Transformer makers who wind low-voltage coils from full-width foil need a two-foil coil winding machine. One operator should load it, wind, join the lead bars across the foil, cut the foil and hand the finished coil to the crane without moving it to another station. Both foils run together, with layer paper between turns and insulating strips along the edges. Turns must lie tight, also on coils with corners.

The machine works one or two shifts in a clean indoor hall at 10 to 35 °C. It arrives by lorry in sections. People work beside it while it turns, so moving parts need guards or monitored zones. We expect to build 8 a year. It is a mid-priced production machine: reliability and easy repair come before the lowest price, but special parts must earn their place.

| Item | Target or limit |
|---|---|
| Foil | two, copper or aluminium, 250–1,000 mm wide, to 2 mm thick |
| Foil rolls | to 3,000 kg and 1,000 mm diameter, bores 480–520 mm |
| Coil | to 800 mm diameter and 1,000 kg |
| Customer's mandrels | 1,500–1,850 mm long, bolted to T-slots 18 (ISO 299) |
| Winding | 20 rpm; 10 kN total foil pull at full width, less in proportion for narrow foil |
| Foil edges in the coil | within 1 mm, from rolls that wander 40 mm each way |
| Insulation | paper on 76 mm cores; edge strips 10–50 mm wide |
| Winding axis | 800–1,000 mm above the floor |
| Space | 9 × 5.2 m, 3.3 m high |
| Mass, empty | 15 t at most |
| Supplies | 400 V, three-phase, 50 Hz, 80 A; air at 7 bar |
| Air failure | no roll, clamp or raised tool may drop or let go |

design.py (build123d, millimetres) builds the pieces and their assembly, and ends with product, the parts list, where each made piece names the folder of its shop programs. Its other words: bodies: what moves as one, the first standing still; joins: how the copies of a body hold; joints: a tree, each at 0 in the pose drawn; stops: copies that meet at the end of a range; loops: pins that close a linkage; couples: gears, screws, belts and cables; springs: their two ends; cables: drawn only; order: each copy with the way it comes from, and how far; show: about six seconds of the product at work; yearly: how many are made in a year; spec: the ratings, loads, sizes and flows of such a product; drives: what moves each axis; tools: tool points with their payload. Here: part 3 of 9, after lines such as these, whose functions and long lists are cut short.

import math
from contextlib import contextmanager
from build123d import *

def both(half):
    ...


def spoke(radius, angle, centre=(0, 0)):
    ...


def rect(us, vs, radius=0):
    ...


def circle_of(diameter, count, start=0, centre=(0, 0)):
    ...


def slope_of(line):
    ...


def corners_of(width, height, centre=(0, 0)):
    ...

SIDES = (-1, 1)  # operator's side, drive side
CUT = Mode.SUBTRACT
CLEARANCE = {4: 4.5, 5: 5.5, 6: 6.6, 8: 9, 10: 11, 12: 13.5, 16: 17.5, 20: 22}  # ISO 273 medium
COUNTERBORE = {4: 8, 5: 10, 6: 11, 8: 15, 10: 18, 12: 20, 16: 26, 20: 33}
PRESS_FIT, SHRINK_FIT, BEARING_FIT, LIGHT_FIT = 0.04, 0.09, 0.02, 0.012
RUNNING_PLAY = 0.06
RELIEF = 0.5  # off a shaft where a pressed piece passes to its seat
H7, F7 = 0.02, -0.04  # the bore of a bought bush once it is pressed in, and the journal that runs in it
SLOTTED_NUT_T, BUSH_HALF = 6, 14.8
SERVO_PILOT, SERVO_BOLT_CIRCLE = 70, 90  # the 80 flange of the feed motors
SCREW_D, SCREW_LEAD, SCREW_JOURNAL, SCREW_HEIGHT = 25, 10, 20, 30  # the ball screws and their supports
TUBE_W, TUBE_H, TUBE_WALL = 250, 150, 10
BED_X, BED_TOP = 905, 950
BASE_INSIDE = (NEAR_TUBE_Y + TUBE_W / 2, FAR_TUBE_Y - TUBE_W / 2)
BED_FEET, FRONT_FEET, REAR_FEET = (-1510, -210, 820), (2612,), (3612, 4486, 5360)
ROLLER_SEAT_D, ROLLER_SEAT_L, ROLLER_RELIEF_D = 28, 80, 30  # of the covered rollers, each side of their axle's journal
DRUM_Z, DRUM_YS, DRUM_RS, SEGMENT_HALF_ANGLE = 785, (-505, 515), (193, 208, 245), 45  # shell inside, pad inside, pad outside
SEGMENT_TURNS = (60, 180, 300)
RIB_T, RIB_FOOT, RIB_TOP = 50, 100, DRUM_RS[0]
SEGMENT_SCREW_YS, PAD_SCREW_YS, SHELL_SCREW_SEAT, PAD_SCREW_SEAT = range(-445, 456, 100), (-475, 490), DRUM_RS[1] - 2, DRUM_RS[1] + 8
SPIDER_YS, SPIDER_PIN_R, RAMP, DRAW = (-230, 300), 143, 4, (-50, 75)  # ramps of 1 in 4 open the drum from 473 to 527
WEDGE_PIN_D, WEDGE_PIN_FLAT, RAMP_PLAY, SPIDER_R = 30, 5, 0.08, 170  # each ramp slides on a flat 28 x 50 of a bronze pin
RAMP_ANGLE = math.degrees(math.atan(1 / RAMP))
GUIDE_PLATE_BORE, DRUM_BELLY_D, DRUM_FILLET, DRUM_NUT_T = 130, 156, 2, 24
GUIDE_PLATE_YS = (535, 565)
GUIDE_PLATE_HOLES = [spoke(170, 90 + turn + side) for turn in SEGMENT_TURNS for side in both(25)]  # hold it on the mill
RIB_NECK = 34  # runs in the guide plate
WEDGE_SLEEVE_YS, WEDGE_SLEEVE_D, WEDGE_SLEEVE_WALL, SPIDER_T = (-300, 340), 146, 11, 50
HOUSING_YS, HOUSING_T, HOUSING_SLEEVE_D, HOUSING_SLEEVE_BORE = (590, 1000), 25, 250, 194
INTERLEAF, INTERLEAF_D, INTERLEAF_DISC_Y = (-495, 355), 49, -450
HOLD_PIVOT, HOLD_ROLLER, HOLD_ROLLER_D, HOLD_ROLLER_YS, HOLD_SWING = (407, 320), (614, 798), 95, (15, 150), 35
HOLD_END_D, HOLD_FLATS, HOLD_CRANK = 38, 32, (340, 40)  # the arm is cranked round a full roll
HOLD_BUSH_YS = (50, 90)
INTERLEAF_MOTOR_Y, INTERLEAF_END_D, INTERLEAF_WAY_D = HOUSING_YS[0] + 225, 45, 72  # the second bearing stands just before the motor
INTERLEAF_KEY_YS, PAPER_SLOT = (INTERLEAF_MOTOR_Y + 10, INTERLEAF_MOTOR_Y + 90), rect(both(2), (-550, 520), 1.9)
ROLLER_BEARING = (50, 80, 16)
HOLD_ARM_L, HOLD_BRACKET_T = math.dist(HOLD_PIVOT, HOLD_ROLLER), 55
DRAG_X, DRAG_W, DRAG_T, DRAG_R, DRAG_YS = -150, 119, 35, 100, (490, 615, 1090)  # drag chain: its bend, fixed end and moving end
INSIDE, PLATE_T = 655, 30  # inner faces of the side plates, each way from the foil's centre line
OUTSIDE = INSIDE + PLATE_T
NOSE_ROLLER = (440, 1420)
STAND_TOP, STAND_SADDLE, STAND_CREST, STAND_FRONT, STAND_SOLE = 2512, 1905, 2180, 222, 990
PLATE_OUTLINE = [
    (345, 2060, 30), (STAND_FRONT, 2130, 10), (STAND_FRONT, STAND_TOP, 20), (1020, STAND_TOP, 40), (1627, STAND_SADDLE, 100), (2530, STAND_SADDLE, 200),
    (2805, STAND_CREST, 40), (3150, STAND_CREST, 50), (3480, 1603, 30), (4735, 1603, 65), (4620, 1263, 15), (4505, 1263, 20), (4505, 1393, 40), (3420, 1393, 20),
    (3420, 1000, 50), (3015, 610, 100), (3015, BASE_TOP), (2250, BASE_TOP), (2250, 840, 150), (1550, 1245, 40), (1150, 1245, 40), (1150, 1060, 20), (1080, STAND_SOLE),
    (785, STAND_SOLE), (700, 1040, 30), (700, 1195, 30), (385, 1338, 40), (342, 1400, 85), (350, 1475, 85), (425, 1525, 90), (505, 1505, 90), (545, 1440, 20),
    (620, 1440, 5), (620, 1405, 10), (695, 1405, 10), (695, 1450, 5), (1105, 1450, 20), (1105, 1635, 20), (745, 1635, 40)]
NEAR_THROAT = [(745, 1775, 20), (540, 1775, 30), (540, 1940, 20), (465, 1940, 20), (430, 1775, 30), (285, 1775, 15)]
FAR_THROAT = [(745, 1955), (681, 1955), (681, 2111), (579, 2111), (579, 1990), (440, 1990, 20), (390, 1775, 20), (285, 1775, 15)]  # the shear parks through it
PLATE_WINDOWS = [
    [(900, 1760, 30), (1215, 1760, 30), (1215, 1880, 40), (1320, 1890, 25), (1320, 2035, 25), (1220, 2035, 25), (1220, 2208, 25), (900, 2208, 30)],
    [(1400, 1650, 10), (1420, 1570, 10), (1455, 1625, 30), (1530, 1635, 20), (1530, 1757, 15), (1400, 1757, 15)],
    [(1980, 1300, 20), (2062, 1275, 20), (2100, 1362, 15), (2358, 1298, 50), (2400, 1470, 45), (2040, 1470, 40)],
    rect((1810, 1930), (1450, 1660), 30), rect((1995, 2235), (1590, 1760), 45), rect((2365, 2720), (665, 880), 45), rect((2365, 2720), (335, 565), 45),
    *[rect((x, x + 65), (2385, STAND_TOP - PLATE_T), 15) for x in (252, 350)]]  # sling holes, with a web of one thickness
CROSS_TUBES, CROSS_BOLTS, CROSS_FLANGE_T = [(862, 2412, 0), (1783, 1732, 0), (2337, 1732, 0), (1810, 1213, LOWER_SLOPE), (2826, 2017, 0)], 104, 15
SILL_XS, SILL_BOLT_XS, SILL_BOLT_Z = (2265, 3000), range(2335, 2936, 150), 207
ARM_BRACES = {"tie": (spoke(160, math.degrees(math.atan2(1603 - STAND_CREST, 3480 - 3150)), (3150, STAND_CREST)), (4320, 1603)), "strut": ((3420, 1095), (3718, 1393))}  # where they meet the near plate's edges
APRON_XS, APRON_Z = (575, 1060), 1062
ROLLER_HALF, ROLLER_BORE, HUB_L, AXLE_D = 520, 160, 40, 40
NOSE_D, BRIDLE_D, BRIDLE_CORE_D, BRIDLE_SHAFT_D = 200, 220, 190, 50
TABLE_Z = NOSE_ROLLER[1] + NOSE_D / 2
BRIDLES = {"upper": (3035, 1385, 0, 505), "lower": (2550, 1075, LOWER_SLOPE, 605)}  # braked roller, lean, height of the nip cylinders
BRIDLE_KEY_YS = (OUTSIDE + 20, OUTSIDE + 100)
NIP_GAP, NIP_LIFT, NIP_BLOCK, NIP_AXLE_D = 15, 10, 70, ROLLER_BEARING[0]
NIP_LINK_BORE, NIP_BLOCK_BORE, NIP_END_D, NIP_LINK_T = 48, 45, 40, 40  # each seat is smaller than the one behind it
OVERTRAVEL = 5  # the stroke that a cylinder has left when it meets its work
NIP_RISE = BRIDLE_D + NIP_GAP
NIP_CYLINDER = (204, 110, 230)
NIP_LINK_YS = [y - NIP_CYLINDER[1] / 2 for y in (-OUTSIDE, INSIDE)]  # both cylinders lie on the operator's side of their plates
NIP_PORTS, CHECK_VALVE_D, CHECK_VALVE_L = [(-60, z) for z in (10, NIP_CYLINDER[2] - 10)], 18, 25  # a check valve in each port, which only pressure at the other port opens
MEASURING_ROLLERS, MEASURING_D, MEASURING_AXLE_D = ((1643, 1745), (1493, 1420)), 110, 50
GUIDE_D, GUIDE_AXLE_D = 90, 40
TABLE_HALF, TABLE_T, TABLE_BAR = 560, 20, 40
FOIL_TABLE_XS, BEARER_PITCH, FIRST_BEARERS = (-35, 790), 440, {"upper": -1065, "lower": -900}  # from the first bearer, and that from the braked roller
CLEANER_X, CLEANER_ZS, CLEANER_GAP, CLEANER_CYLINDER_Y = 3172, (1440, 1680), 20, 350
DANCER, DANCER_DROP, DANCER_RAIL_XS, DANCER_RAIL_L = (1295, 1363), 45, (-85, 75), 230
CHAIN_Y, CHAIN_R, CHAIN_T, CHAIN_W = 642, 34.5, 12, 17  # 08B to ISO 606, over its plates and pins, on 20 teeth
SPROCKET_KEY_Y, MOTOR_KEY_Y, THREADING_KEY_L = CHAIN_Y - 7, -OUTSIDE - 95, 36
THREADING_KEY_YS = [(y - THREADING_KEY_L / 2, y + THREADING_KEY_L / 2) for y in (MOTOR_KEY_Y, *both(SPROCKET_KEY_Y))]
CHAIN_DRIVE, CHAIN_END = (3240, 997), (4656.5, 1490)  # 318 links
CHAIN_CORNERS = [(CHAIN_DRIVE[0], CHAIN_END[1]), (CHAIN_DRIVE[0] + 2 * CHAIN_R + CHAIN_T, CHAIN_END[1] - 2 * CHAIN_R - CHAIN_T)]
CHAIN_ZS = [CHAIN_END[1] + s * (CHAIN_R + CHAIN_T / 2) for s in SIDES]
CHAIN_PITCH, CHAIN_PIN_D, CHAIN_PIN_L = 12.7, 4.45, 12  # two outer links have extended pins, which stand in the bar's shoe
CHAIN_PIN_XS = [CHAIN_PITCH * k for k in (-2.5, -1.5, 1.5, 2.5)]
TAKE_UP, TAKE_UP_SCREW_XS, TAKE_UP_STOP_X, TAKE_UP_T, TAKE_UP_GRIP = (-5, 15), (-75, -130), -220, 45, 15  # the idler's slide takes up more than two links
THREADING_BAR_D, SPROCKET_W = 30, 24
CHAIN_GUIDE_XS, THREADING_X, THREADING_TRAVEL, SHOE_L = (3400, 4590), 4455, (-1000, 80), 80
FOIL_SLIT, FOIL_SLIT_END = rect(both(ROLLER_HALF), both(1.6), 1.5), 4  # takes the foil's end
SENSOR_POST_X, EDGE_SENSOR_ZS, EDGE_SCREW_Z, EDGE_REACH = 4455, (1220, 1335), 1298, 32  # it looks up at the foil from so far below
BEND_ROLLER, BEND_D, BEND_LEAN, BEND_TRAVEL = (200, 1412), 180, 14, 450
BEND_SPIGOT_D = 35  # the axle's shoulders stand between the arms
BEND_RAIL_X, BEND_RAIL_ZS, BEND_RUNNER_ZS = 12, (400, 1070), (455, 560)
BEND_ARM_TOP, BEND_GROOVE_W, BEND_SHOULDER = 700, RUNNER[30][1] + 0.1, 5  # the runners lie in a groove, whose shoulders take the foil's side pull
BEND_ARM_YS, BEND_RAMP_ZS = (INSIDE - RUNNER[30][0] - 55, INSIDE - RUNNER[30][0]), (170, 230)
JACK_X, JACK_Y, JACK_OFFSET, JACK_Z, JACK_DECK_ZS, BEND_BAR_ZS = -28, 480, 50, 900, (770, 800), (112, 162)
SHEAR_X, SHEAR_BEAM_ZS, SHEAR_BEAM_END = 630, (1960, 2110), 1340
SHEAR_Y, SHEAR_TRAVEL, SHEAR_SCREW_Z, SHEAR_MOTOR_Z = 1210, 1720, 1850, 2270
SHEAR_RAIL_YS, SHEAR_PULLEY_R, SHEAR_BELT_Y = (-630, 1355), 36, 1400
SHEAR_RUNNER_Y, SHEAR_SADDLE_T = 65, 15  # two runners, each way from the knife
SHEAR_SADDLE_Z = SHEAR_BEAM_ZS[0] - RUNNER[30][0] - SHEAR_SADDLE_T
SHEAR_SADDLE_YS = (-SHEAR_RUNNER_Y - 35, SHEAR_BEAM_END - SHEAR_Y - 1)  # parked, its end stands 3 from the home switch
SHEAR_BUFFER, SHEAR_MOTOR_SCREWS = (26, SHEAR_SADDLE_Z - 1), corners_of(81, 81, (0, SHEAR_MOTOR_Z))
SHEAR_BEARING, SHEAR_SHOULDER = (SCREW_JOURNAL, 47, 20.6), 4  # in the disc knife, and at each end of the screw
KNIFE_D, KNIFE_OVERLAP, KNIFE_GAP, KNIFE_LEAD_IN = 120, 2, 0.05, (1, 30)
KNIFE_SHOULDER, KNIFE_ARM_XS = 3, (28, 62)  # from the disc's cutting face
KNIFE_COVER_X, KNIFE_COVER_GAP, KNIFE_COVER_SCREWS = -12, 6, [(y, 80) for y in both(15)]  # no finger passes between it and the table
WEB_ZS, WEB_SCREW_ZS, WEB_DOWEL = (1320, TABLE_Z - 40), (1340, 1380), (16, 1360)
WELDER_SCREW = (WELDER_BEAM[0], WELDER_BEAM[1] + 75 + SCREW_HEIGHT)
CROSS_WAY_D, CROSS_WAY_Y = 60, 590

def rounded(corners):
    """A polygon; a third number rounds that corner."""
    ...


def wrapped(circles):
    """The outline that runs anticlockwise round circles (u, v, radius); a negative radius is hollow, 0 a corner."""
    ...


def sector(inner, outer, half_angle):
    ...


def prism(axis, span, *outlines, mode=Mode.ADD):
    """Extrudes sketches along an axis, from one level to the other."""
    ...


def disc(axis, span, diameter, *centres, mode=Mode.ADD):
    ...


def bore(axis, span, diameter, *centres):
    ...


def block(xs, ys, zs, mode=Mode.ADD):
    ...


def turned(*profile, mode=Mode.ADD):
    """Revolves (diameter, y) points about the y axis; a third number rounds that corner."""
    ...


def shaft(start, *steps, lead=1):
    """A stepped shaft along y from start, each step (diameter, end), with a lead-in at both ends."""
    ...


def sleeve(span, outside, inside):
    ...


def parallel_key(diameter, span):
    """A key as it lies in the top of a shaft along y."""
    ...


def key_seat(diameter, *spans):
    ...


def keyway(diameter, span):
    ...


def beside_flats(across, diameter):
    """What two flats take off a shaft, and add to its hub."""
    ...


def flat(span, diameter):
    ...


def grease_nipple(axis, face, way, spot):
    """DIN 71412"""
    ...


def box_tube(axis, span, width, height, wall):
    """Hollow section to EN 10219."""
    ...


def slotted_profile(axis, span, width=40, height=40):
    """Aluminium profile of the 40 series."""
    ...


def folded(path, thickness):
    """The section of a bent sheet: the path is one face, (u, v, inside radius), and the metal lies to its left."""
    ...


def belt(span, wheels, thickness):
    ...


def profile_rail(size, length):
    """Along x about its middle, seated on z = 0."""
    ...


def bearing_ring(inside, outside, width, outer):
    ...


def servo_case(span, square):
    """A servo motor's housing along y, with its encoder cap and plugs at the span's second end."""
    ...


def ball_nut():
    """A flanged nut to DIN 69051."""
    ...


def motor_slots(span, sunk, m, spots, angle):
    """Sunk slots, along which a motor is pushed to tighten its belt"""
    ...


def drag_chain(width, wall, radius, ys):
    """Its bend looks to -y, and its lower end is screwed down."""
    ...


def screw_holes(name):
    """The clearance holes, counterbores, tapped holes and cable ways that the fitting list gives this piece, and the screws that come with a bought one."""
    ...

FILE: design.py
def make_wedge_spider():
    with BuildPart() as piece:
        cheek = [(50, 82, 12), (50, SPIDER_R, 8), (RIB_T / 2 + 0.2, SPIDER_R, 0), (RIB_T / 2 + 0.2, 81, 5.5)]
        arm = cheek + [(-u, v, r) for u, v, r in cheek[::-1]]
        prism("y", both(SPIDER_T / 2), [(*tuple(Vector(u, v).rotate(Axis.Z, turn))[:2], r) for turn in SEGMENT_TURNS for u, v, r in arm])
        bore("y", both(SPIDER_T), WEDGE_SLEEVE_D)
        for turn in SEGMENT_TURNS:
            with Locations(Rot(0, turn, 0) * Pos(0, 0, SPIDER_PIN_R)):
                Cylinder(WEDGE_PIN_D / 2, 100, rotation=(0, 90, 0), mode=CUT)
    return piece.part


def make_wedge_pin():  # its flat goes in first, and the slot turns it to the ramp
    with BuildPart() as piece:
        shaft(-50, (WEDGE_PIN_D + PRESS_FIT, 50))
        block(both(WEDGE_PIN_D), (-RIB_T / 2 - 0.5, 50), (WEDGE_PIN_FLAT, WEDGE_PIN_D), CUT)
    return piece.part


def make_drum_guide_plate():
    with BuildPart() as piece:
        (front, back), lead = GUIDE_PLATE_YS, DRUM_FILLET + 0.5
        turned((GUIDE_PLATE_BORE, front), (400, front), (400, back), (GUIDE_PLATE_BORE + 2 * lead, back), (GUIDE_PLATE_BORE, back - lead))
        prism("y", GUIDE_PLATE_YS, *[rounded(rect(both(RIB_NECK / 2 + 0.1), (78, 210), 8.5)).rotate(Axis.Z, turn) for turn in SEGMENT_TURNS], mode=CUT)
        bore("y", GUIDE_PLATE_YS, CLEARANCE[6], *GUIDE_PLATE_HOLES)
        keyway(GUIDE_PLATE_BORE, GUIDE_PLATE_YS)
    return piece.part


def make_segment_rib():
    with BuildPart() as piece:
        tail, top = GUIDE_PLATE_YS[1] + 18, RIB_TOP - 0.2
        prism("x", both(RIB_T / 2), [(-465, top), (-465, 140), (-365, RIB_FOOT), (tail, RIB_FOOT), (tail, top)])
        prism("y", (-465, tail), sector(*DRUM_RS[:2], SEGMENT_HALF_ANGLE), mode=CUT)  # crowned to seat the shell
        ends = [d * math.hypot(1, 1 / RAMP) + s * (WEDGE_PIN_D / 2 + 6) for s, d in zip(SIDES, DRAW)]
        ramp = rounded(rect(ends, (-WEDGE_PIN_D / 2 - RAMP_PLAY, WEDGE_PIN_FLAT + RAMP_PLAY), 6.5))
        prism("x", both(RIB_T / 2), *[ramp.moved(Pos(y, SPIDER_PIN_R) * Rot(0, 0, -RAMP_ANGLE)) for y in SPIDER_YS], mode=CUT)
        prism("z", (RIB_FOOT, top), *[rect((s * RIB_NECK / 2, s * RIB_T), (GUIDE_PLATE_YS[0] - 0.1, GUIDE_PLATE_YS[1] + 0.1)) for s in SIDES], mode=CUT)
        bore("z", (RIB_TOP - 21, top), 12, *[(0, y) for y in SEGMENT_SCREW_YS])
    return piece.part


def make_segment_shell():
    with BuildPart() as piece:
        prism("y", (DRUM_YS[0], GUIDE_PLATE_YS[0] - 15.1), sector(*DRUM_RS[:2], SEGMENT_HALF_ANGLE + 2))
        through, spots = (RIB_FOOT, DRUM_RS[2]), [(0, y) for y in SEGMENT_SCREW_YS]
        bore("z", through, CLEARANCE[12], *spots)
        bore("z", (SHELL_SCREW_SEAT, through[1]), COUNTERBORE[12], *spots)
        bore("z", through, 8, *[(0, y) for y in PAD_SCREW_YS])
    return piece.part


def make_segment_flange():  # the roll is pushed home against it
    with BuildPart() as piece:
        prism("y", (-15, 0), sector(120, 275, SEGMENT_HALF_ANGLE - 5))
        block(both(RIB_T / 2 + 0.5), (-15, 0), (100, DRUM_RS[0]), CUT)
    return piece.part


def make_segment_pad():
    with BuildPart() as piece:
        prism("y", DRUM_YS, sector(*DRUM_RS[1:], SEGMENT_HALF_ANGLE))
        turned((2 * DRUM_RS[2] - 14, DRUM_YS[0]), (2 * DRUM_RS[2] + 2, DRUM_YS[0]), (2 * DRUM_RS[2] + 2, DRUM_YS[0] + 20), mode=CUT)  # lead-in
        through, spots = (DRUM_RS[0], DRUM_RS[2] + 1), [(0, y) for y in PAD_SCREW_YS]
        bore("z", through, COUNTERBORE[12], *[(0, y) for y in SEGMENT_SCREW_YS])  # the heads of the shell's screws key the pad
        bore("z", through, CLEARANCE[8], *spots)
        bore("z", (PAD_SCREW_SEAT, through[1]), COUNTERBORE[8], *spots)
    return piece.part


def make_hold_bracket():
    with BuildPart() as piece:
        prism("y", (-HOLD_BRACKET_T, 0), [(-60, -75), (60, -75), (60, 45, 15), (-60, 45, 15)])
        bore("y", (-HOLD_BRACKET_T, 0), 60)
        screw_holes("Hold bracket")
    return piece.part


def make_hold_tube():
    with BuildPart() as piece:
        turned((48, 50), (59, 50), (59, HOUSING_YS[0] - 62), (60 + PRESS_FIT, HOUSING_YS[0] - 60), (60 + PRESS_FIT, HOUSING_YS[0] - 2), (59, HOUSING_YS[0]), (44, HOUSING_YS[0]), (44, 90), (48, 90))
    return piece.part


def make_hold_bush():
    with BuildPart() as piece:
        sleeve(HOLD_BUSH_YS, 48 + PRESS_FIT, 40 + H7)
    return piece.part


def make_hold_shaft():
    with BuildPart() as piece:
        shaft(-62, (30, -40), (40 + PRESS_FIT, 48), (40 + F7, HOUSING_YS[1] - 10), (HOLD_END_D + LIGHT_FIT, HOUSING_YS[1] + 90))
        prism("y", (HOUSING_YS[1], HOUSING_YS[1] + 90), *beside_flats(HOLD_FLATS, HOLD_END_D), mode=CUT)
    return piece.part


def make_hold_hub():
    with BuildPart() as piece:
        turned((40, -40), (100, -40), (100, -12.5), (60 + PRESS_FIT, -12.5), (60 + PRESS_FIT, 49.9), (40, 49.9))
        bore("y", (-40, -32), 12, *circle_of(78, 6))
    return piece.part


def make_hold_arm():
    with BuildPart() as piece:
        along, out = HOLD_CRANK
        prism("y", both(12.5), wrapped([(0, 0, 44), (along, -out, 32), (HOLD_ARM_L, 0, 30), (along, 132 - out, -100)]))
        bore("y", both(12.5), 60)
        bore("y", both(12.5), 38, (HOLD_ARM_L, 0))
    return piece.part


def make_roller_pair_axle():
    with BuildPart() as piece:
        journal, half = HOLD_ROLLER_YS[0], HOLD_ROLLER_YS[1] - 10
        shaft(-half, (ROLLER_SEAT_D + PRESS_FIT, -journal), (30 + F7, journal), (ROLLER_SEAT_D + PRESS_FIT, half))
    return piece.part


def make_hold_roller_core():
    with BuildPart() as piece:
        near, far = HOLD_ROLLER_YS
        seat = near + ROLLER_SEAT_L
        turned((ROLLER_SEAT_D, near), (85, near), (85, far), (58, far), (58, far - 12), (ROLLER_RELIEF_D, far - 12), (ROLLER_RELIEF_D, seat), (ROLLER_SEAT_D, seat))
    return piece.part


def make_hold_roller_tyre():
    with BuildPart() as piece:
        sleeve(HOLD_ROLLER_YS, HOLD_ROLLER_D, 85)
    return piece.part


def make_hold_actuator():
    with BuildPart() as piece:
        prism("y", (0, 100), rect(both(55), (-45, 60), 6))
        prism("z", (60, 260), rect((-55, 39), (3, 97), 10))
        disc("y", (97, 97 + CHECK_VALVE_L), CHECK_VALVE_D, (-10, 80), (10, 240))  # check valves keep the arm on its roll when the air fails
        bore("y", (0, 100), 56.1)
        screw_holes("Hold actuator")
    return piece.part


def make_hold_actuator_pinion():
    with BuildPart() as piece:
        sleeve((2, 98), 56, HOLD_END_D)
        prism("y", (2, 98), *beside_flats(HOLD_FLATS, HOLD_END_D))
    return piece.part


def make_interleaf_housing():
    with BuildPart() as piece:
        span = (HOUSING_YS[0] + HOUSING_T, INTERLEAF_MOTOR_Y)
        block(both(55), span, both(55))
        bore("y", span, INTERLEAF_WAY_D)
        bore("y", (span[1] - ROLLER_BEARING[2], span[1]), ROLLER_BEARING[1])
        screw_holes("Interleaf housing")
    return piece.part


def make_interleaf_motor():
    with BuildPart() as piece:
        prism("y", (0, 12), rect(both(55), both(55), 8))
        servo_case((12, 300), 100)
        bore("y", (0, 100), 70.1)
        screw_holes("Interleaf motor")
    return piece.part


def make_interleaf_motor_hub():
    with BuildPart() as piece:
        sleeve((2, 99.9), 70, INTERLEAF_END_D)
        keyway(INTERLEAF_END_D, (2, 99.9))
    return piece.part


def make_interleaf_shaft():  # winds up the paper that lies between the turns of a foil roll
    with BuildPart() as piece:
        wall, seat, width = HOUSING_YS[0], ROLLER_BEARING[0] + BEARING_FIT, ROLLER_BEARING[2]
        shaft(-540, (INTERLEAF_D - RUNNING_PLAY, wall), (seat, wall + width), (58, INTERLEAF_MOTOR_Y - width), (seat, INTERLEAF_MOTOR_Y), (INTERLEAF_END_D + BEARING_FIT, INTERLEAF_MOTOR_Y + 97), lead=4)
        key_seat(INTERLEAF_END_D, INTERLEAF_KEY_YS)
        prism("z", (INTERLEAF_D / 2 - 10, INTERLEAF_D), PAPER_SLOT, mode=CUT)  # takes the paper's end, and lets it slide off
        bore("y", (-540, -520), 12)
    return piece.part


def make_interleaf_disc():
    with BuildPart() as piece:
        turned((INTERLEAF_D, -42), (66, -42), (66, -22), (104, -22), (104, 0), (175, 0), (175, 14), (INTERLEAF_D, 14))
        prism("y", (0, 14), *[wrapped([(*spoke(r, a), 4) for r in (62, 76)]) for a in range(0, 360, 30)], mode=CUT)
        screw_holes("Interleaf disc")
    return piece.part


def make_roll_sensor_stand():
    with BuildPart() as piece:
        prism("x", (0, 140), folded([(60, 0), (0, 0), (0, 100)], 4))
        prism("y", (-10, 10), [(140, 20), (140, 100), (70, 100)], mode=CUT)
        screw_holes("Roll sensor stand")
    return piece.part


def make_drag_chain_trough():
    with BuildPart() as piece:
        half = DRAG_W / 2 + 9
        prism("y", BASE_INSIDE, folded([(-half, 70), (-half, 0), (half, 0), (half, 70)], 3))
        screw_holes("Drag chain trough")
    return piece.part


def make_drag_chain():
    with BuildPart() as piece:
        drag_chain(DRAG_W, 8, DRAG_R, DRAG_YS)
        screw_holes("Drag chain")
    return piece.part


# --- Stand


def side_plate(throat):
    span = (0, PLATE_T)
    prism("y", span, PLATE_OUTLINE + throat)
    prism("y", span, *PLATE_WINDOWS, mode=CUT)
    bore("y", span, 70, *[tube[:2] for tube in CROSS_TUBES], *MEASURING_ROLLERS)
    bore("y", span, 60, *[bridle[:2] for bridle in BRIDLES.values()], NOSE_ROLLER)
    bore("y", span, 38, CHAIN_DRIVE)
    prism("y", span, wrapped([(*DANCER, 20), (DANCER[0], DANCER[1] - DANCER_DROP, 20)]), mode=CUT)
    for x, z, lean, _ in BRIDLES.values():  # ways of the nip rollers' blocks
        way = rounded(rect(both(NIP_BLOCK / 2 + 0.1), (BRIDLE_D - OVERTRAVEL - NIP_BLOCK / 2 - 7, NIP_RISE + NIP_LIFT + NIP_BLOCK / 2 + 8), 6))
        prism("y", span, way.moved(Pos(x, z) * Rot(0, 0, -lean)), mode=CUT)


def make_near_side_plate():
    with BuildPart() as piece:
        side_plate(NEAR_THROAT)
        prism("y", (0, PLATE_T), rect((600, 690), (1870, 1935), 15), mode=CUT)
        screw_holes("Near side plate")
    return piece.part


def make_far_side_plate():
    with BuildPart() as piece:
        side_plate(FAR_THROAT)
        prism("y", (0, PLATE_T), rect((SENSOR_POST_X - 45, SENSOR_POST_X + 45), (1380, 1410), 12), mode=CUT)
        bore("y", (0, PLATE_T), SERVO_PILOT, WELDER_SCREW)
        screw_holes("Far side plate")
    return piece.part


def make_cross_tube():
    with BuildPart() as piece:
        box_tube("y", both(INSIDE - CROSS_FLANGE_T), 100, 100, 6)
        bore("z", (-50, 0), CROSS_WAY_D, (0, -CROSS_WAY_Y))
    return piece.part


def make_cross_tube_flange():
    with BuildPart() as piece:
        prism("y", both(CROSS_FLANGE_T / 2), rect(both(70), both(70), 18))
        bore("y", both(CROSS_FLANGE_T), 70)
        screw_holes("Cross tube flange")
    return piece.part


def make_stand_sill():
    with BuildPart() as piece:
        block(SILL_XS, both(30), (0, 80))
        prism("y", both(30), rect([FRONT_FEET[0] + x for x in both(50)], (-20, 15), 6), mode=CUT)  # clears the bolts of a levelling wedge
        screw_holes("Stand sill")
    return piece.part


def make_stand_pad():
    with BuildPart() as piece:
        block(both(TUBE_W / 2 - 5), both(55), (0, STAND_SOLE - BED_TOP))
        screw_holes("Stand pad")
    return piece.part


def make_stand_foot():
    with BuildPart() as piece:
        prism("z", (0, 60), rect(both(65), both(25)))
        screw_holes("Stand foot")
    return piece.part


def arm_brace(which, room):
    """A profile in the plane of the near side plate, mitred to the corner that it spans."""
    start, end = (Vector(*spot) for spot in ARM_BRACES[which])
    slotted_profile("x", (-80, (end - start).length + 80))
    prism("y", both(20), rounded(room).moved(Pos(-start)).rotate(Axis.Z, -slope_of(ARM_BRACES[which])), mode=Mode.INTERSECT)


def make_arm_tie():
    with BuildPart() as piece:
        arm_brace("tie", [corner[:2] for corner in PLATE_OUTLINE[7:10]])
        screw_holes("Arm tie")
    return piece.part


def make_arm_strut():
    with BuildPart() as piece:
        arm_brace("strut", [corner[:2] for corner in PLATE_OUTLINE[12:15]])
        screw_holes("Arm strut")
    return piece.part


def make_apron():
    with BuildPart() as piece:
        prism("y", both(INSIDE - 1), folded([(APRON_XS[0], APRON_Z - 18), (APRON_XS[0] + 50, APRON_Z), (APRON_XS[1], APRON_Z)], 3))
    return piece.part


def make_apron_ledge():
    with BuildPart() as piece:
        block((730, APRON_XS[1]), both(12.5), (-25, 0))
        screw_holes("Apron ledge")
    return piece.part


def make_guide_bar():
    with BuildPart() as piece:
        shaft(-INSIDE, (40 - RUNNING_PLAY, INSIDE))
        screw_holes("Guide bar")
    return piece.part


# --- Foil path


def roller_tube(diameter):
    turned((ROLLER_BORE, -ROLLER_HALF), (diameter - 4, -ROLLER_HALF), (diameter, 2 - ROLLER_HALF), (diameter, ROLLER_HALF - 2), (diameter - 4, ROLLER_HALF), (ROLLER_BORE, ROLLER_HALF))


def roller_axle(end, spigot, seat_end):
    shoulder, seat = ROLLER_HALF - ROLLER_BEARING[2], ROLLER_BEARING[0] + BEARING_FIT
    shaft(-end, (spigot, -seat_end), (seat, -shoulder), (58, shoulder), (seat, seat_end), (spigot, end))


def make_roller_hub():
    with BuildPart() as piece:
        _, seat, width = ROLLER_BEARING
        turned((seat, 0), (106, 0), (106, -8), (144, -8), (144, 0), (ROLLER_BORE + SHRINK_FIT, 0), (ROLLER_BORE + SHRINK_FIT, 3 - HUB_L), (ROLLER_BORE - 2, -HUB_L), (70, -HUB_L), (70, -width), (seat, -width))
    return piece.part


def make_roller_bearing_outer_ring():
    with BuildPart() as piece:
        bearing_ring(*ROLLER_BEARING, True)
    return piece.part


def make_roller_bearing_inner_ring():
    with BuildPart() as piece:
        bearing_ring(*ROLLER_BEARING, False)
    return piece.part


def make_nose_roller():
    with BuildPart() as piece:
        roller_tube(NOSE_D)
    return piece.part


def make_nose_axle():
    with BuildPart() as piece:
        roller_axle(OUTSIDE + 6, AXLE_D + BEARING_FIT, ROLLER_HALF + 23)
    return piece.part


def make_nose_cap():
    with BuildPart() as piece:
        turned((0, 6), (AXLE_D, 6), (AXLE_D, -PLATE_T), (59.95, -PLATE_T), (59.95, 0), (140, 0), (140, 14), (0, 14))
        bore("y", (9, 14), 20, (0, 28), (0, -28))  # plugged jacking holes
        screw_holes("Nose cap")
    return piece.part


def make_bridle_core():
    with BuildPart() as piece:
        roller_tube(BRIDLE_CORE_D)
    return piece.part


def make_bridle_cover():
    with BuildPart() as piece:
        sleeve(both(ROLLER_HALF - 2), BRIDLE_D, BRIDLE_CORE_D)
    return piece.part

def make_bridle_hub():
    with BuildPart() as piece:
        sleeve(both(HUB_L / 2), ROLLER_BORE, 60)
    return piece.part


def make_bridle_shaft():
    with BuildPart() as piece:
        shaft(-INSIDE - 5, (BRIDLE_SHAFT_D, 55.1 - INSIDE), (60, INSIDE - 55.1), (BRIDLE_SHAFT_D, OUTSIDE + 110))
        key_seat(BRIDLE_SHAFT_D, BRIDLE_KEY_YS)
    return piece.part


def make_motor_key():
    with BuildPart() as piece:
        parallel_key(BRIDLE_SHAFT_D, BRIDLE_KEY_YS)
    return piece.part


def make_bridle_bearing():
    with BuildPart() as piece:
        prism("y", (-18, 0), rect(both(71.5), both(71.5), 16))
        disc("y", (-55, 0), 110)
        bore("y", (-55, 0), BRIDLE_SHAFT_D + RUNNING_PLAY)
        grease_nipple("x", 55, 1, (-36, 0))
        screw_holes("Bridle bearing")
    return piece.part


def make_bridle_motor():
    with BuildPart() as piece:
        prism("y", (0, 20), rect(both(115), both(115), 20))
        disc("y", (20, 270), 200)
        servo_case((270, 620), 180)
        bore("y", (0, 130), 80.1)
        screw_holes("Bridle motor")
    return piece.part


def make_bridle_motor_hub():
    with BuildPart() as piece:
        sleeve((2, 129.9), 80, BRIDLE_SHAFT_D - PRESS_FIT)
        keyway(BRIDLE_SHAFT_D, (2, 129.9))
    return piece.part


def make_nip_axle():
    with BuildPart() as piece:
        seat, shoulder, belly = NIP_AXLE_D + BEARING_FIT, ROLLER_HALF - ROLLER_BEARING[2], ROLLER_HALF - HUB_L - 3
        (near, far), half, relief, collar = NIP_LINK_YS, NIP_LINK_T / 2, NIP_AXLE_D - RELIEF, INSIDE - 8
        shaft(near - half - 5, (NIP_END_D + H7 + BEARING_FIT, near + half), (NIP_BLOCK_BORE - RELIEF, -OUTSIDE), (NIP_BLOCK_BORE + BEARING_FIT, -collar), (relief, -ROLLER_HALF),
              (seat, -shoulder), (58, -belly), (78, belly), (58, shoulder), (seat, ROLLER_HALF),
              (relief, far - half), (NIP_LINK_BORE + BEARING_FIT, far + half), (NIP_LINK_BORE - RELIEF, collar), (NIP_BLOCK_BORE + BEARING_FIT, OUTSIDE))
    return piece.part


def make_nip_block():
    with BuildPart() as piece:
        block(both(NIP_BLOCK / 2), (-PLATE_T / 2 - 0.5, PLATE_T / 2), both(NIP_BLOCK / 2))
        block(both(NIP_BLOCK / 2 + 10), (-PLATE_T / 2 - 8, -PLATE_T / 2 - 0.5), both(NIP_BLOCK / 2))  # takes the roller's side thrust to the plate
        bore("y", both(PLATE_T), NIP_BLOCK_BORE)
    return piece.part


def nip_link(level):
    top = BRIDLES[level][3] - NIP_RISE - 40
    prism("y", both(NIP_LINK_T / 2), wrapped([(0, 0, 45), (20, top, 0), (-20, top, 0)]))
    bore("y", both(NIP_LINK_T / 2), NIP_LINK_BORE)
    bore("z", (top - 36, top), 20)


def make_upper_nip_link():
    with BuildPart() as piece:
        nip_link("upper")
    return piece.part


def make_lower_nip_link():
    with BuildPart() as piece:
        nip_link("lower")
    return piece.part


def make_nip_cylinder():
    with BuildPart() as piece:
        width, depth, height = NIP_CYLINDER
        prism("z", (20, height - 20), rect(both(width / 2), both(depth / 2), 14))
        prism("z", (20, height - 20), *[[(x - 14, s * depth / 2), (x - 7, s * (depth / 2 - 9)), (x + 7, s * (depth / 2 - 9)), (x + 14, s * depth / 2)] for x in both(55) for s in SIDES], mode=CUT)
        for z in (0, height - 20):
            prism("z", (z, z + 20), rect(both(width / 2 + 2), both(depth / 2), 6))
        disc("z", (height, height + 14), 26, *corners_of(width - 34, depth - 34))
        disc("y", (depth / 2, depth / 2 + CHECK_VALVE_L), CHECK_VALVE_D, *NIP_PORTS)  # they keep the roller up when the air fails
        bore("z", (100 - OVERTRAVEL, 160), 100)
        bore("z", (0, 100), 30.2)
        screw_holes("Nip cylinder")
    return piece.part


def make_nip_cylinder_rod():
    with BuildPart() as piece:
        disc("z", (100.1 + NIP_GAP, 159.9 - NIP_LIFT), 99.8)
        disc("z", (-40, 120), 30)
        prism("z", (-40, -NIP_LIFT - 2), circle_of(46, 6))  # self-aligning coupler
        disc("z", (-70, -40), 20)
    return piece.part


def make_spreader_collar():
    with BuildPart() as piece:
        sleeve(both(55), 60, 40)
    return piece.part


def make_foil_table():
    with BuildPart() as piece:
        block(FOIL_TABLE_XS, both(TABLE_HALF), (-TABLE_T, 0))
        screw_holes("Foil table")
    return piece.part


def make_table_bearer():
    with BuildPart() as piece:
        block(both(TABLE_BAR / 2), both(INSIDE), both(TABLE_BAR / 2))
        screw_holes("Table bearer")
    return piece.part


def make_measuring_axle():
    with BuildPart() as piece:
        shaft(-OUTSIDE - 5, (MEASURING_AXLE_D + F7, -ROLLER_HALF), (60, ROLLER_HALF), (MEASURING_AXLE_D + F7, OUTSIDE + 5))
    return piece.part


def make_measuring_roller():
    with BuildPart() as piece:
        sleeve(both(ROLLER_HALF), MEASURING_D, 60.1)
    return piece.part


def make_measuring_flange():
    with BuildPart() as piece:
        turned((MEASURING_AXLE_D, -PLATE_T), (69.95, -PLATE_T), (69.95, 0), (172, 0), (172, 15), (56, 15), (56, 8), (30, 8), (30, 5), (MEASURING_AXLE_D, 5))
        bore("y", (0, 15), 9, *[spot for k, spot in enumerate(circle_of(144, 16)) if k % 4])  # to set the measuring direction
        screw_holes("Measuring flange")
    return piece.part


def make_guide_axle():
    with BuildPart() as piece:
        shaft(-INSIDE, (GUIDE_AXLE_D, INSIDE))
        screw_holes("Guide axle")
    return piece.part


def make_guide_roller():
    with BuildPart() as piece:
        sleeve(both(ROLLER_HALF + 10), GUIDE_D, GUIDE_AXLE_D + 0.1)
    return piece.part


def make_guide_roller_plate():
    with BuildPart() as piece:
        prism("y", (-25, 0), rect(both(40), both(40), 8))
        bore("y", (-25, 0), 18)  # lets a key through to the axle's screw
        screw_holes("Guide roller plate")
    return piece.part


def make_dancer_axle():
    with BuildPart() as piece:
        shaft(-OUTSIDE - 45, (30 - RUNNING_PLAY, -TABLE_HALF), (GUIDE_AXLE_D, TABLE_HALF), (30 - RUNNING_PLAY, OUTSIDE + 45))
        screw_holes("Dancer axle")
    return piece.part


def make_dancer_rail():
    with BuildPart() as piece:
        profile_rail(20, DANCER_RAIL_L)
        screw_holes("Dancer rail")
    return piece.part


def make_dancer_slide():
    with BuildPart() as piece:
        prism("y", both(7.5), [(-113, -80, 15), (107, -80, 15), (107, 78, 15), (-55, 78, 15), (-55, 200, 25), (-113, 200, 25)])
        bore("y", both(8), 30)
        bore("y", both(8), 26, (-84, 168))
        bore("z", (56, 78), 10, (10, 0))
        screw_holes("Dancer slide")
    return piece.part


def make_dancer_cap():
    with BuildPart() as piece:
        disc("y", both(3), 115)
        bore("y", both(3), 18, *circle_of(56, 2, 90))
        screw_holes("Dancer cap")
    return piece.part


def make_dancer_cylinder():
    with BuildPart() as piece:
        prism("z", (160, 255), rect(both(36), both(37.5), 8))
        bore("z", (175, 240), 50)
        bore("z", (160, 175), 20.2)
        screw_holes("Dancer cylinder")
    return piece.part


def make_dancer_cylinder_rod():
    with BuildPart() as piece:
        disc("z", (175.1 + DANCER_DROP, 239.9), 49.8)
        disc("z", (78, 230), 20)
        disc("z", (62, 78), 10)
    return piece.part


def make_dancer_regulator():  # its stop valve keeps the dancer up when the air fails
    with BuildPart() as piece:
        turned((0, -36), (36, -36), (36, -42), (68, -42), (68, 0), (20, 0), (20, 20), (0, 20))
    return piece.part


def make_cleaner_beam():
    with BuildPart() as piece:
        slotted_profile("y", both(INSIDE), 40, 80)
        screw_holes("Cleaner beam")
    return piece.part


def make_cleaner_bar():
    with BuildPart() as piece:
        block(both(20), both(ROLLER_HALF), (0, 25))
        bore("z", (0, 25), 10, *[(0, y) for y in both(CLEANER_CYLINDER_Y)])
    return piece.part


def make_cleaner_felt():
    with BuildPart() as piece:
        block(both(20), both(ROLLER_HALF), (0, 15))
    return piece.part


def make_cleaner_cylinder():
    with BuildPart() as piece:
        prism("z", (-65, 0), rect(both(20), both(35), 4))
        bore("z", (-50 - OVERTRAVEL, -15), 32)
        bore("z", (-65, -50), 16.2)
        disc("y", (-35 - CHECK_VALVE_L, -35), 12, (0, -57), (0, -8))  # check valves keep the felt up when the air fails
        screw_holes("Cleaner cylinder")
    return piece.part


def make_cleaner_cylinder_rod():
    with BuildPart() as piece:
        disc("z", (CLEANER_GAP - 49.9, -15.1), 31.8)
        disc("z", (-85, -20), 16)
        disc("z", (-103, -85), 10)
    return piece.part


def threading_chain(inward):
    belt(both(CHAIN_W / 2), [(*CHAIN_DRIVE, CHAIN_R), (*CHAIN_CORNERS[1], -CHAIN_R), (*CHAIN_END, CHAIN_R), (*CHAIN_CORNERS[0], CHAIN_R)], CHAIN_T)
    disc("y", (0, inward * (CHAIN_W / 2 + CHAIN_PIN_L)), CHAIN_PIN_D, *[(THREADING_X + x, CHAIN_ZS[1]) for x in CHAIN_PIN_XS])


def make_threading_chain():
    with BuildPart() as piece:
        threading_chain(-1)
    return piece.part


def make_near_threading_chain():
    with BuildPart() as piece:
        threading_chain(1)
    return piece.part


def make_drive_sprocket():
    with BuildPart() as piece:
        sleeve(both(SPROCKET_W / 2), 2 * CHAIN_R, 30)
        keyway(30, both(SPROCKET_W / 2))
    return piece.part


def make_idler_stud():  # on a slide between the chain guides: a jack screw sets it, and two screws in slots clamp it
    with BuildPart() as piece:
        width, front, stop_face, jack = both(13), TAKE_UP_SCREW_XS[1] - 45, TAKE_UP_STOP_X + 20, (8 - TAKE_UP_T, 0)
        turned((0, -35), (44, -35), (44, -25.1), (24, -25.1), (24, 0), (0, 0))
        block((front, 0), (-35, -25.1), width)
        block((front, -50), (-TAKE_UP_T, 0), width)
        for floor, across in ((0, CLEARANCE[10]), (-TAKE_UP_GRIP, COUNTERBORE[10])):
            prism("y", (-TAKE_UP_T, floor), *[wrapped([(x - shift, 0, across / 2) for shift in TAKE_UP]) for x in TAKE_UP_SCREW_XS], mode=CUT)
        disc("x", (stop_face, front), 8, jack)
        for span in ((stop_face, stop_face + 5), (front - 5, front)):  # its head and lock nut
            prism("x", span, circle_of(15, 6, 0, jack))
        block((TAKE_UP_STOP_X - 20, stop_face), (-TAKE_UP_T, 0), width)
        screw_holes("Idler stud")
    return piece.part


def make_idler_sprocket():
    with BuildPart() as piece:
        sleeve((-25, -1), 2 * CHAIN_R, 24.1)
    return piece.part


def make_chain_deflector():
    with BuildPart() as piece:
        disc("y", (-25, 0), 2 * CHAIN_R)
        screw_holes("Chain deflector")
    return piece.part


def make_chain_guide():
    with BuildPart() as piece:
        block(CHAIN_GUIDE_XS, (-30, 0), both(26))
        block(CHAIN_GUIDE_XS, (-30, -4), both(CHAIN_T / 2 + 0.5), CUT)
        prism("y", (-30, CHAIN_Y - CHAIN_W / 2 + 0.1 - INSIDE), rect([THREADING_X + end + s * SHOE_L / 2 for s, end in zip(SIDES, THREADING_TRAVEL)], both(12), 4), mode=CUT)
        screw_holes("Chain guide")
    return piece.part


def make_threading_shaft():  # each sprocket comes from its own end, to a shoulder
    with BuildPart() as piece:
        shoulder, end = (CHAIN_Y + y for y in both(SPROCKET_W / 2))
        shaft(-OUTSIDE - 180, (30 + F7, -end), (30 + PRESS_FIT, -shoulder), (36, shoulder), (30 + PRESS_FIT, end), (30 + F7, OUTSIDE))
        key_seat(30, *THREADING_KEY_YS)
    return piece.part


def make_threading_key():
    with BuildPart() as piece:
        parallel_key(30, both(THREADING_KEY_L / 2))
    return piece.part


def make_threading_bar():
    with BuildPart() as piece:
        shaft(CHAIN_W / 2 - CHAIN_Y, (16 + PRESS_FIT, 35 - INSIDE), (THREADING_BAR_D, INSIDE - 35), (16 + PRESS_FIT, CHAIN_Y - CHAIN_W / 2))
        prism("x", (-THREADING_BAR_D, FOIL_SLIT_END), FOIL_SLIT, mode=CUT)
        screw_holes("Threading bar")
    return piece.part


def make_threading_shoe():
    with BuildPart() as piece:
        span = (INSIDE - 35, CHAIN_Y - CHAIN_W / 2)
        prism("y", span, rect(both(SHOE_L / 2), both(11.9), 5))
        bore("y", span, 16)
        bore("y", span, 4.6, *[(x, 0) for x in CHAIN_PIN_XS])
    return piece.part


def make_threading_motor():
    with BuildPart() as piece:
        prism("y", (-14, 0), rect(both(50), both(72), 25))
        disc("y", (-60, -14), 96)
        prism("y", (-172, -50), rect((-105, 58), both(54), 18))
        prism("y", (-172, -150), *[rect((x - 16, x + 16), (s * 54, s * 42.5)) for x in (-60, 10) for s in SIDES], mode=CUT)
        disc("y", (-184, -172), 84)
        for span, d in (((-135, -105), 118), ((-280, -135), 100), ((-355, -280), 122)):  # flange, stator, fan cowl
            disc("x", span, d, (-125, 0))
        fillet(piece.edges().group_by(Axis.X)[0], 18)
        prism("x", (-280, -135), *[rounded(rect((45, 58), both(2))).moved(Pos(-125, 0) * Rot(0, 0, a)) for a in range(0, 360, 20)])
        prism("y", (-185, -75), rect((-265, -140), (-115, -40), 8))  # terminal box
        bore("y", (-184, 0), 50.1)
        screw_holes("Threading motor")
    return piece.part


def make_threading_motor_hub():
    with BuildPart() as piece:
        sleeve((-188, -2), 50, 30 + F7)
        keyway(30, (-188, -2))
    return piece.part


def make_sensor_post():
    with BuildPart() as piece:
        slotted_profile("z", (1220, 1745), 80, 80)
        screw_holes("Sensor post")
    return piece.part


def make_edge_sensor():
    with BuildPart() as piece:
        top = EDGE_SENSOR_ZS[1]
        prism("y", (-305, 0), rect(both(32), EDGE_SENSOR_ZS, 12))
        prism("z", (top - 4, top), rect(both(10), (-270, -90), 4), mode=CUT)  # window
        prism("y", (-305, -302), rect(both(16), (EDGE_SENSOR_ZS[0] + 16, top - 16), 4), mode=CUT)  # key pad
        disc("y", (-305, -302), 12, *[(0, top - z) for z in (38, 58, 78)])
        screw_holes("Edge sensor")
    return piece.part


def make_sensor_boom():
    with BuildPart() as piece:
        turned((0, -260), (40, -260), (40, -14), (78, -14), (78, 0), (0, 0))
        screw_holes("Sensor boom")
    return piece.part


def make_diameter_sensor():
    with BuildPart() as piece:
        sleeve(both(12), 56, 40)
        block(both(8), both(12), (-40, -25))
        block(both(0.75), both(12), (-40, 0), CUT)
        disc("x", (-8, 12), 6, (0, -33))  # clamp screw
        disc("x", (-30, 55), 22, (0, 37))
        disc("x", (55, 85), 12, (0, 37))
    return piece.part


def make_foil_sensor():
    with BuildPart() as piece:
        disc("y", (0, 15), 12)
        disc("y", (-45, 0), 16)
        prism("z", both(12), rect(both(18), (-75, -45), 4))
    return piece.part


def make_length_encoder():
    with BuildPart() as piece:
        prism("y", both(12), wrapped([(0, 0, 62), (10, -105, 22)]))
        bore("y", both(12), AXLE_D + BEARING_FIT)
        block((0, 62), both(12), both(1), CUT)  # slit
        disc("z", both(2), 6, (45, 0))  # clamp screw
        bore("z", (-62, -25), COUNTERBORE[6], (45, 0))
    return piece.part


def make_encoder_ring():  # turns with the roller, 1 mm from the read head
    with BuildPart() as piece:
        sleeve((-22, 8), 144 + PRESS_FIT, 124)
    return piece.part


# --- Counter-bending roller


def make_bending_rail():
    with BuildPart() as piece:
        profile_rail(30, BEND_RAIL_ZS[1] - BEND_RAIL_ZS[0])
        screw_holes("Bending rail")
    return piece.part


def bending_arm(s):
    inner, seat = BEND_ARM_YS
    outer = seat + BEND_SHOULDER
    prism("y", (s * inner, s * outer), wrapped([(0, 0, 45), (52, 200, 0), (52, BEND_ARM_TOP, 0), (-45, BEND_ARM_TOP, 0)]))
    block([BEND_RAIL_X + x for x in both(BEND_GROOVE_W / 2)], (s * seat, s * outer), (0, BEND_ARM_TOP), CUT)
    prism("x", both(60), [(s * (inner + 30), -50), (s * outer, -50), (s * outer, BEND_RAMP_ZS[1]), (s * (inner + 30), BEND_RAMP_ZS[0], 20)], mode=CUT)
    bore("y", both(outer), BEND_SPIGOT_D)


def make_near_bending_arm():
    with BuildPart() as piece:
        bending_arm(-1)
        screw_holes("Near bending arm")
    return piece.part


def make_far_bending_arm():
    with BuildPart() as piece:
        bending_arm(1)
        screw_holes("Far bending arm")
    return piece.part


def make_bending_bar():
    with BuildPart() as piece:
        block((-48, 10), both(BEND_ARM_YS[0]), BEND_BAR_ZS)
        bore("z", BEND_BAR_ZS, 20, *[(JACK_X, y) for y in both(JACK_Y)])
        screw_holes("Bending bar")
    return piece.part


def make_bending_roller():
    with BuildPart() as piece:
        roller_tube(BEND_D)
    return piece.part


def make_bending_axle():
    with BuildPart() as piece:
        roller_axle(BEND_ARM_YS[0] + 34, BEND_SPIGOT_D + PRESS_FIT, BEND_ARM_YS[0])
    return piece.part


def make_jack_deck():
    with BuildPart() as piece:
        gap = BEND_ARM_YS[0] - 3
        prism("z", JACK_DECK_ZS, [(-150, -INSIDE), (-52, -INSIDE), (-52, -gap, 3), (40, -gap, 10), (40, gap, 10), (-52, gap, 3), (-52, INSIDE), (-150, INSIDE)])
        bore("z", JACK_DECK_ZS, 36, *[(JACK_X, y) for y in both(JACK_Y)])
        screw_holes("Jack deck")
    return piece.part


def make_screw_jack():
    with BuildPart() as piece:
        prism("z", (JACK_DECK_ZS[1], JACK_DECK_ZS[1] + 15), rect((-110, 66), both(55), 6))
        prism("y", both(48), rect((-88, 42), (JACK_DECK_ZS[1], JACK_Z + 40), 8))
        prism("z", (JACK_Z + 40, 1615), rect(both(25), both(25), 5))
        bore("z", (JACK_DECK_ZS[1], 1605), 30.2)
        bore("y", both(48), 20.1, (-JACK_OFFSET, JACK_Z))
        bore("y", both(20.1), 68.2, (-JACK_OFFSET, JACK_Z))
        screw_holes("Screw jack")
    return piece.part


def make_jack_screw():
    with BuildPart() as piece:
        disc("z", (BEND_BAR_ZS[1], 1100), 30)
        disc("z", (BEND_BAR_ZS[1] - 35, BEND_BAR_ZS[1]), 20)
    return piece.part


def make_jack_motor():
    with BuildPart() as piece:
        prism("y", (-115, 30), rect(both(68), (-85, 80), 25))
        turned((0, 30), (150, 30), (150, 70), (170, 70), (170, 130), (162, 130), (162, 230), (170, 230), (170, 320, 30), (0, 320))
        block((70, 120), (140, 220), both(40))  # terminal box
        block((-70, 112), (-100, 20), (JACK_DECK_ZS[1] - JACK_Z, -80))
        bore("y", (-115, 320), 20.1)
        block((68, 104), (-60, 20), (-30, 40))  # geared limit switch
        screw_holes("Jack motor")
    return piece.part


def make_jack_motor_shaft():
    with BuildPart() as piece:
        shaft(-JACK_Y - 45, (20, -JACK_Y - 20), (68, 20 - JACK_Y), (20, -425), (50, -375), (40, -170), (50, -120), (20, 330), (50, 425), (20, JACK_Y - 20), (68, JACK_Y + 20), (20, JACK_Y + 45))
    return piece.part


# --- Clamps and shear


def make_table_web():
    with BuildPart() as piece:
        block(both(30), both(INSIDE), WEB_ZS)
        screw_holes("Table web")
    return piece.part


def make_anvil():
    with BuildPart() as piece:
        prism("y", both(TABLE_HALF + 20), [(-85, -40), (115, -40), (115, 0), (16, 0), (16, -25), (-20, -25), (-20, 0), (-115, 0), (-115, -10)])
        screw_holes("Anvil")
    return piece.part


def make_straight_knife():
    with BuildPart() as piece:
        ease, length = KNIFE_LEAD_IN  # where the disc comes on
        end = ROLLER_HALF + length
        prism("z", (-25, 0), [(-20, -end), (-KNIFE_GAP, -end), (-KNIFE_GAP, ROLLER_HALF), (-KNIFE_GAP - ease, end), (-20, end)])
        screw_holes("Straight knife")
    return piece.part


def make_shear_beam():
    with BuildPart() as piece:
        box_tube("y", (20 - INSIDE, SHEAR_BEAM_END), 100, SHEAR_BEAM_ZS[1] - SHEAR_BEAM_ZS[0], 10)
        screw_holes("Shear beam")
    return piece.part


def make_shear_near_plate():
    with BuildPart() as piece:
        prism("y", (0, 20), rect(both(60), (SHEAR_SCREW_Z - 40, SHEAR_BEAM_ZS[1] + 10), 10))
        bore("y", (0, 20), 40, (0, SHEAR_SCREW_Z))
        bore("y", (SHEAR_SHOULDER, 20), SHEAR_BEARING[1], (0, SHEAR_SCREW_Z))
        screw_holes("Shear near plate")
    return piece.part


def make_shear_motor_plate():
    with BuildPart() as piece:
        prism("y", (0, 20), wrapped([(0, SHEAR_SCREW_Z, 44), (0, SHEAR_MOTOR_Z, 75), (-64, 2150, -20)]))
        bore("y", (0, 20), 26, (0, SHEAR_MOTOR_Z))
        bore("y", (0, 20), 40, (0, SHEAR_SCREW_Z))
        bore("y", (0, 20 - SHEAR_SHOULDER), SHEAR_BEARING[1], (0, SHEAR_SCREW_Z))
        motor_slots((0, 20), (9, 20), 8, SHEAR_MOTOR_SCREWS, 90)
        screw_holes("Shear motor plate")
    return piece.part


def make_shear_rail():
    with BuildPart() as piece:
        profile_rail(30, SHEAR_RAIL_YS[1] - SHEAR_RAIL_YS[0])
        screw_holes("Shear rail")
    return piece.part


def make_shear_screw():
    with BuildPart() as piece:
        seat, end, width = SCREW_JOURNAL + LIGHT_FIT, SHEAR_BEAM_END + 40 - SHEAR_SHOULDER, SHEAR_BEARING[2]
        shaft(2 - INSIDE, (seat, SHEAR_SHOULDER + width - INSIDE), (SCREW_D, end - width), (seat, end), (SCREW_JOURNAL + F7, SHEAR_BELT_Y + 15))
        flat((SHEAR_BELT_Y - 15, SHEAR_BELT_Y + 15), SCREW_JOURNAL)
    return piece.part


def make_shear_nut():
    with BuildPart() as piece:
        ball_nut()
        screw_holes("Shear nut")
    return piece.part


def make_shear_bearing_outer_ring():
    with BuildPart() as piece:
        bearing_ring(*SHEAR_BEARING, True)
    return piece.part


def make_shear_bearing_inner_ring():
    with BuildPart() as piece:
        bearing_ring(*SHEAR_BEARING, False)
    return piece.part


def make_shear_carriage():
    with BuildPart() as piece:
        knife, (inner, outer) = TABLE_Z + KNIFE_D / 2 - KNIFE_OVERLAP, KNIFE_ARM_XS
        prism("y", both(30), [(inner, knife - 25), (outer, knife - 25), (outer, SHEAR_SCREW_Z), (32, SHEAR_SADDLE_Z), (-32, SHEAR_SADDLE_Z), (-32, 1815), (inner, 1755, 12)])
        bore("y", both(30), 40, (0, SHEAR_SCREW_Z))
        bore("x", KNIFE_ARM_XS, 20, (0, knife))
        screw_holes("Shear carriage")
    return piece.part


def make_shear_saddle():
    with BuildPart() as piece:
        prism("z", (0, SHEAR_SADDLE_T), rect(both(36), SHEAR_SADDLE_YS, 3))
        screw_holes("Shear saddle")
    return piece.part


def make_disc_knife():
    with BuildPart() as piece:
        _, seat, width = SHEAR_BEARING
        end = KNIFE_SHOULDER + width
        turned((seat - 6, 0), (KNIFE_D, 0), (KNIFE_D - 20, 6), (64, 6), (64, end), (seat, end), (seat, KNIFE_SHOULDER), (seat - 6, KNIFE_SHOULDER))
    return piece.part


def make_knife_cover():  # travels with the knife and leaves only its lowest 8 mm free
    with BuildPart() as piece:
        room, foot, back = KNIFE_D / 2 + 2, KNIFE_COVER_GAP + KNIFE_OVERLAP - KNIFE_D / 2, KNIFE_ARM_XS[0]
        side = [(room + 6, foot, 0), (room + 6, 45, 20), (26, 95, 10)]
        prism("x", (KNIFE_COVER_X, back), side + [(-y, z, r) for y, z, r in side[::-1]])
        prism("x", (KNIFE_COVER_X + 5, back), [(-room, foot), (room, foot), (room, room, 50), (-room, room, 50)], mode=CUT)
        screw_holes("Knife cover")
    return piece.part


def make_knife_pin():  # it is screwed in or out to set the gap between the knives
    with BuildPart() as piece:
        seat, _, width = SHEAR_BEARING
        collar, end = KNIFE_SHOULDER + width, KNIFE_ARM_XS[1] + 13
        shaft(KNIFE_SHOULDER - SLOTTED_NUT_T - 2, (20, KNIFE_SHOULDER - 1), (18.4, KNIFE_SHOULDER + 1), (seat + LIGHT_FIT, collar), (26, collar + 2), (20, collar + 3), (18.4, collar + 5), (20, end))
        bore("z", both(10), 4, (0, end - 4))  # for a tommy bar
    return piece.part


def make_slotted_nut():
    with BuildPart() as piece:
        turned((20, 0), (26, 0), (32, 2), (32, SLOTTED_NUT_T), (20, SLOTTED_NUT_T))
        bore("y", (0, SLOTTED_NUT_T), 4, *circle_of(32, 4, 45))
    return piece.part


def make_shear_motor():
    with BuildPart() as piece:
        disc("y", (-20, 0), 150)
        disc("y", (-230, -20), 135)
        prism("y", (-230, -20), *[rounded(rect((62, 77), both(2))).rotate(Axis.Z, a) for a in range(0, 360, 20)])
        turned((0, -310), (156, -310, 20), (156, -230), (0, -230))
        prism("z", (55, 108), rect(both(42), (-225, -135), 8))
        bore("y", (-100, 0), 20.1)
        screw_holes("Shear motor")
    return piece.part
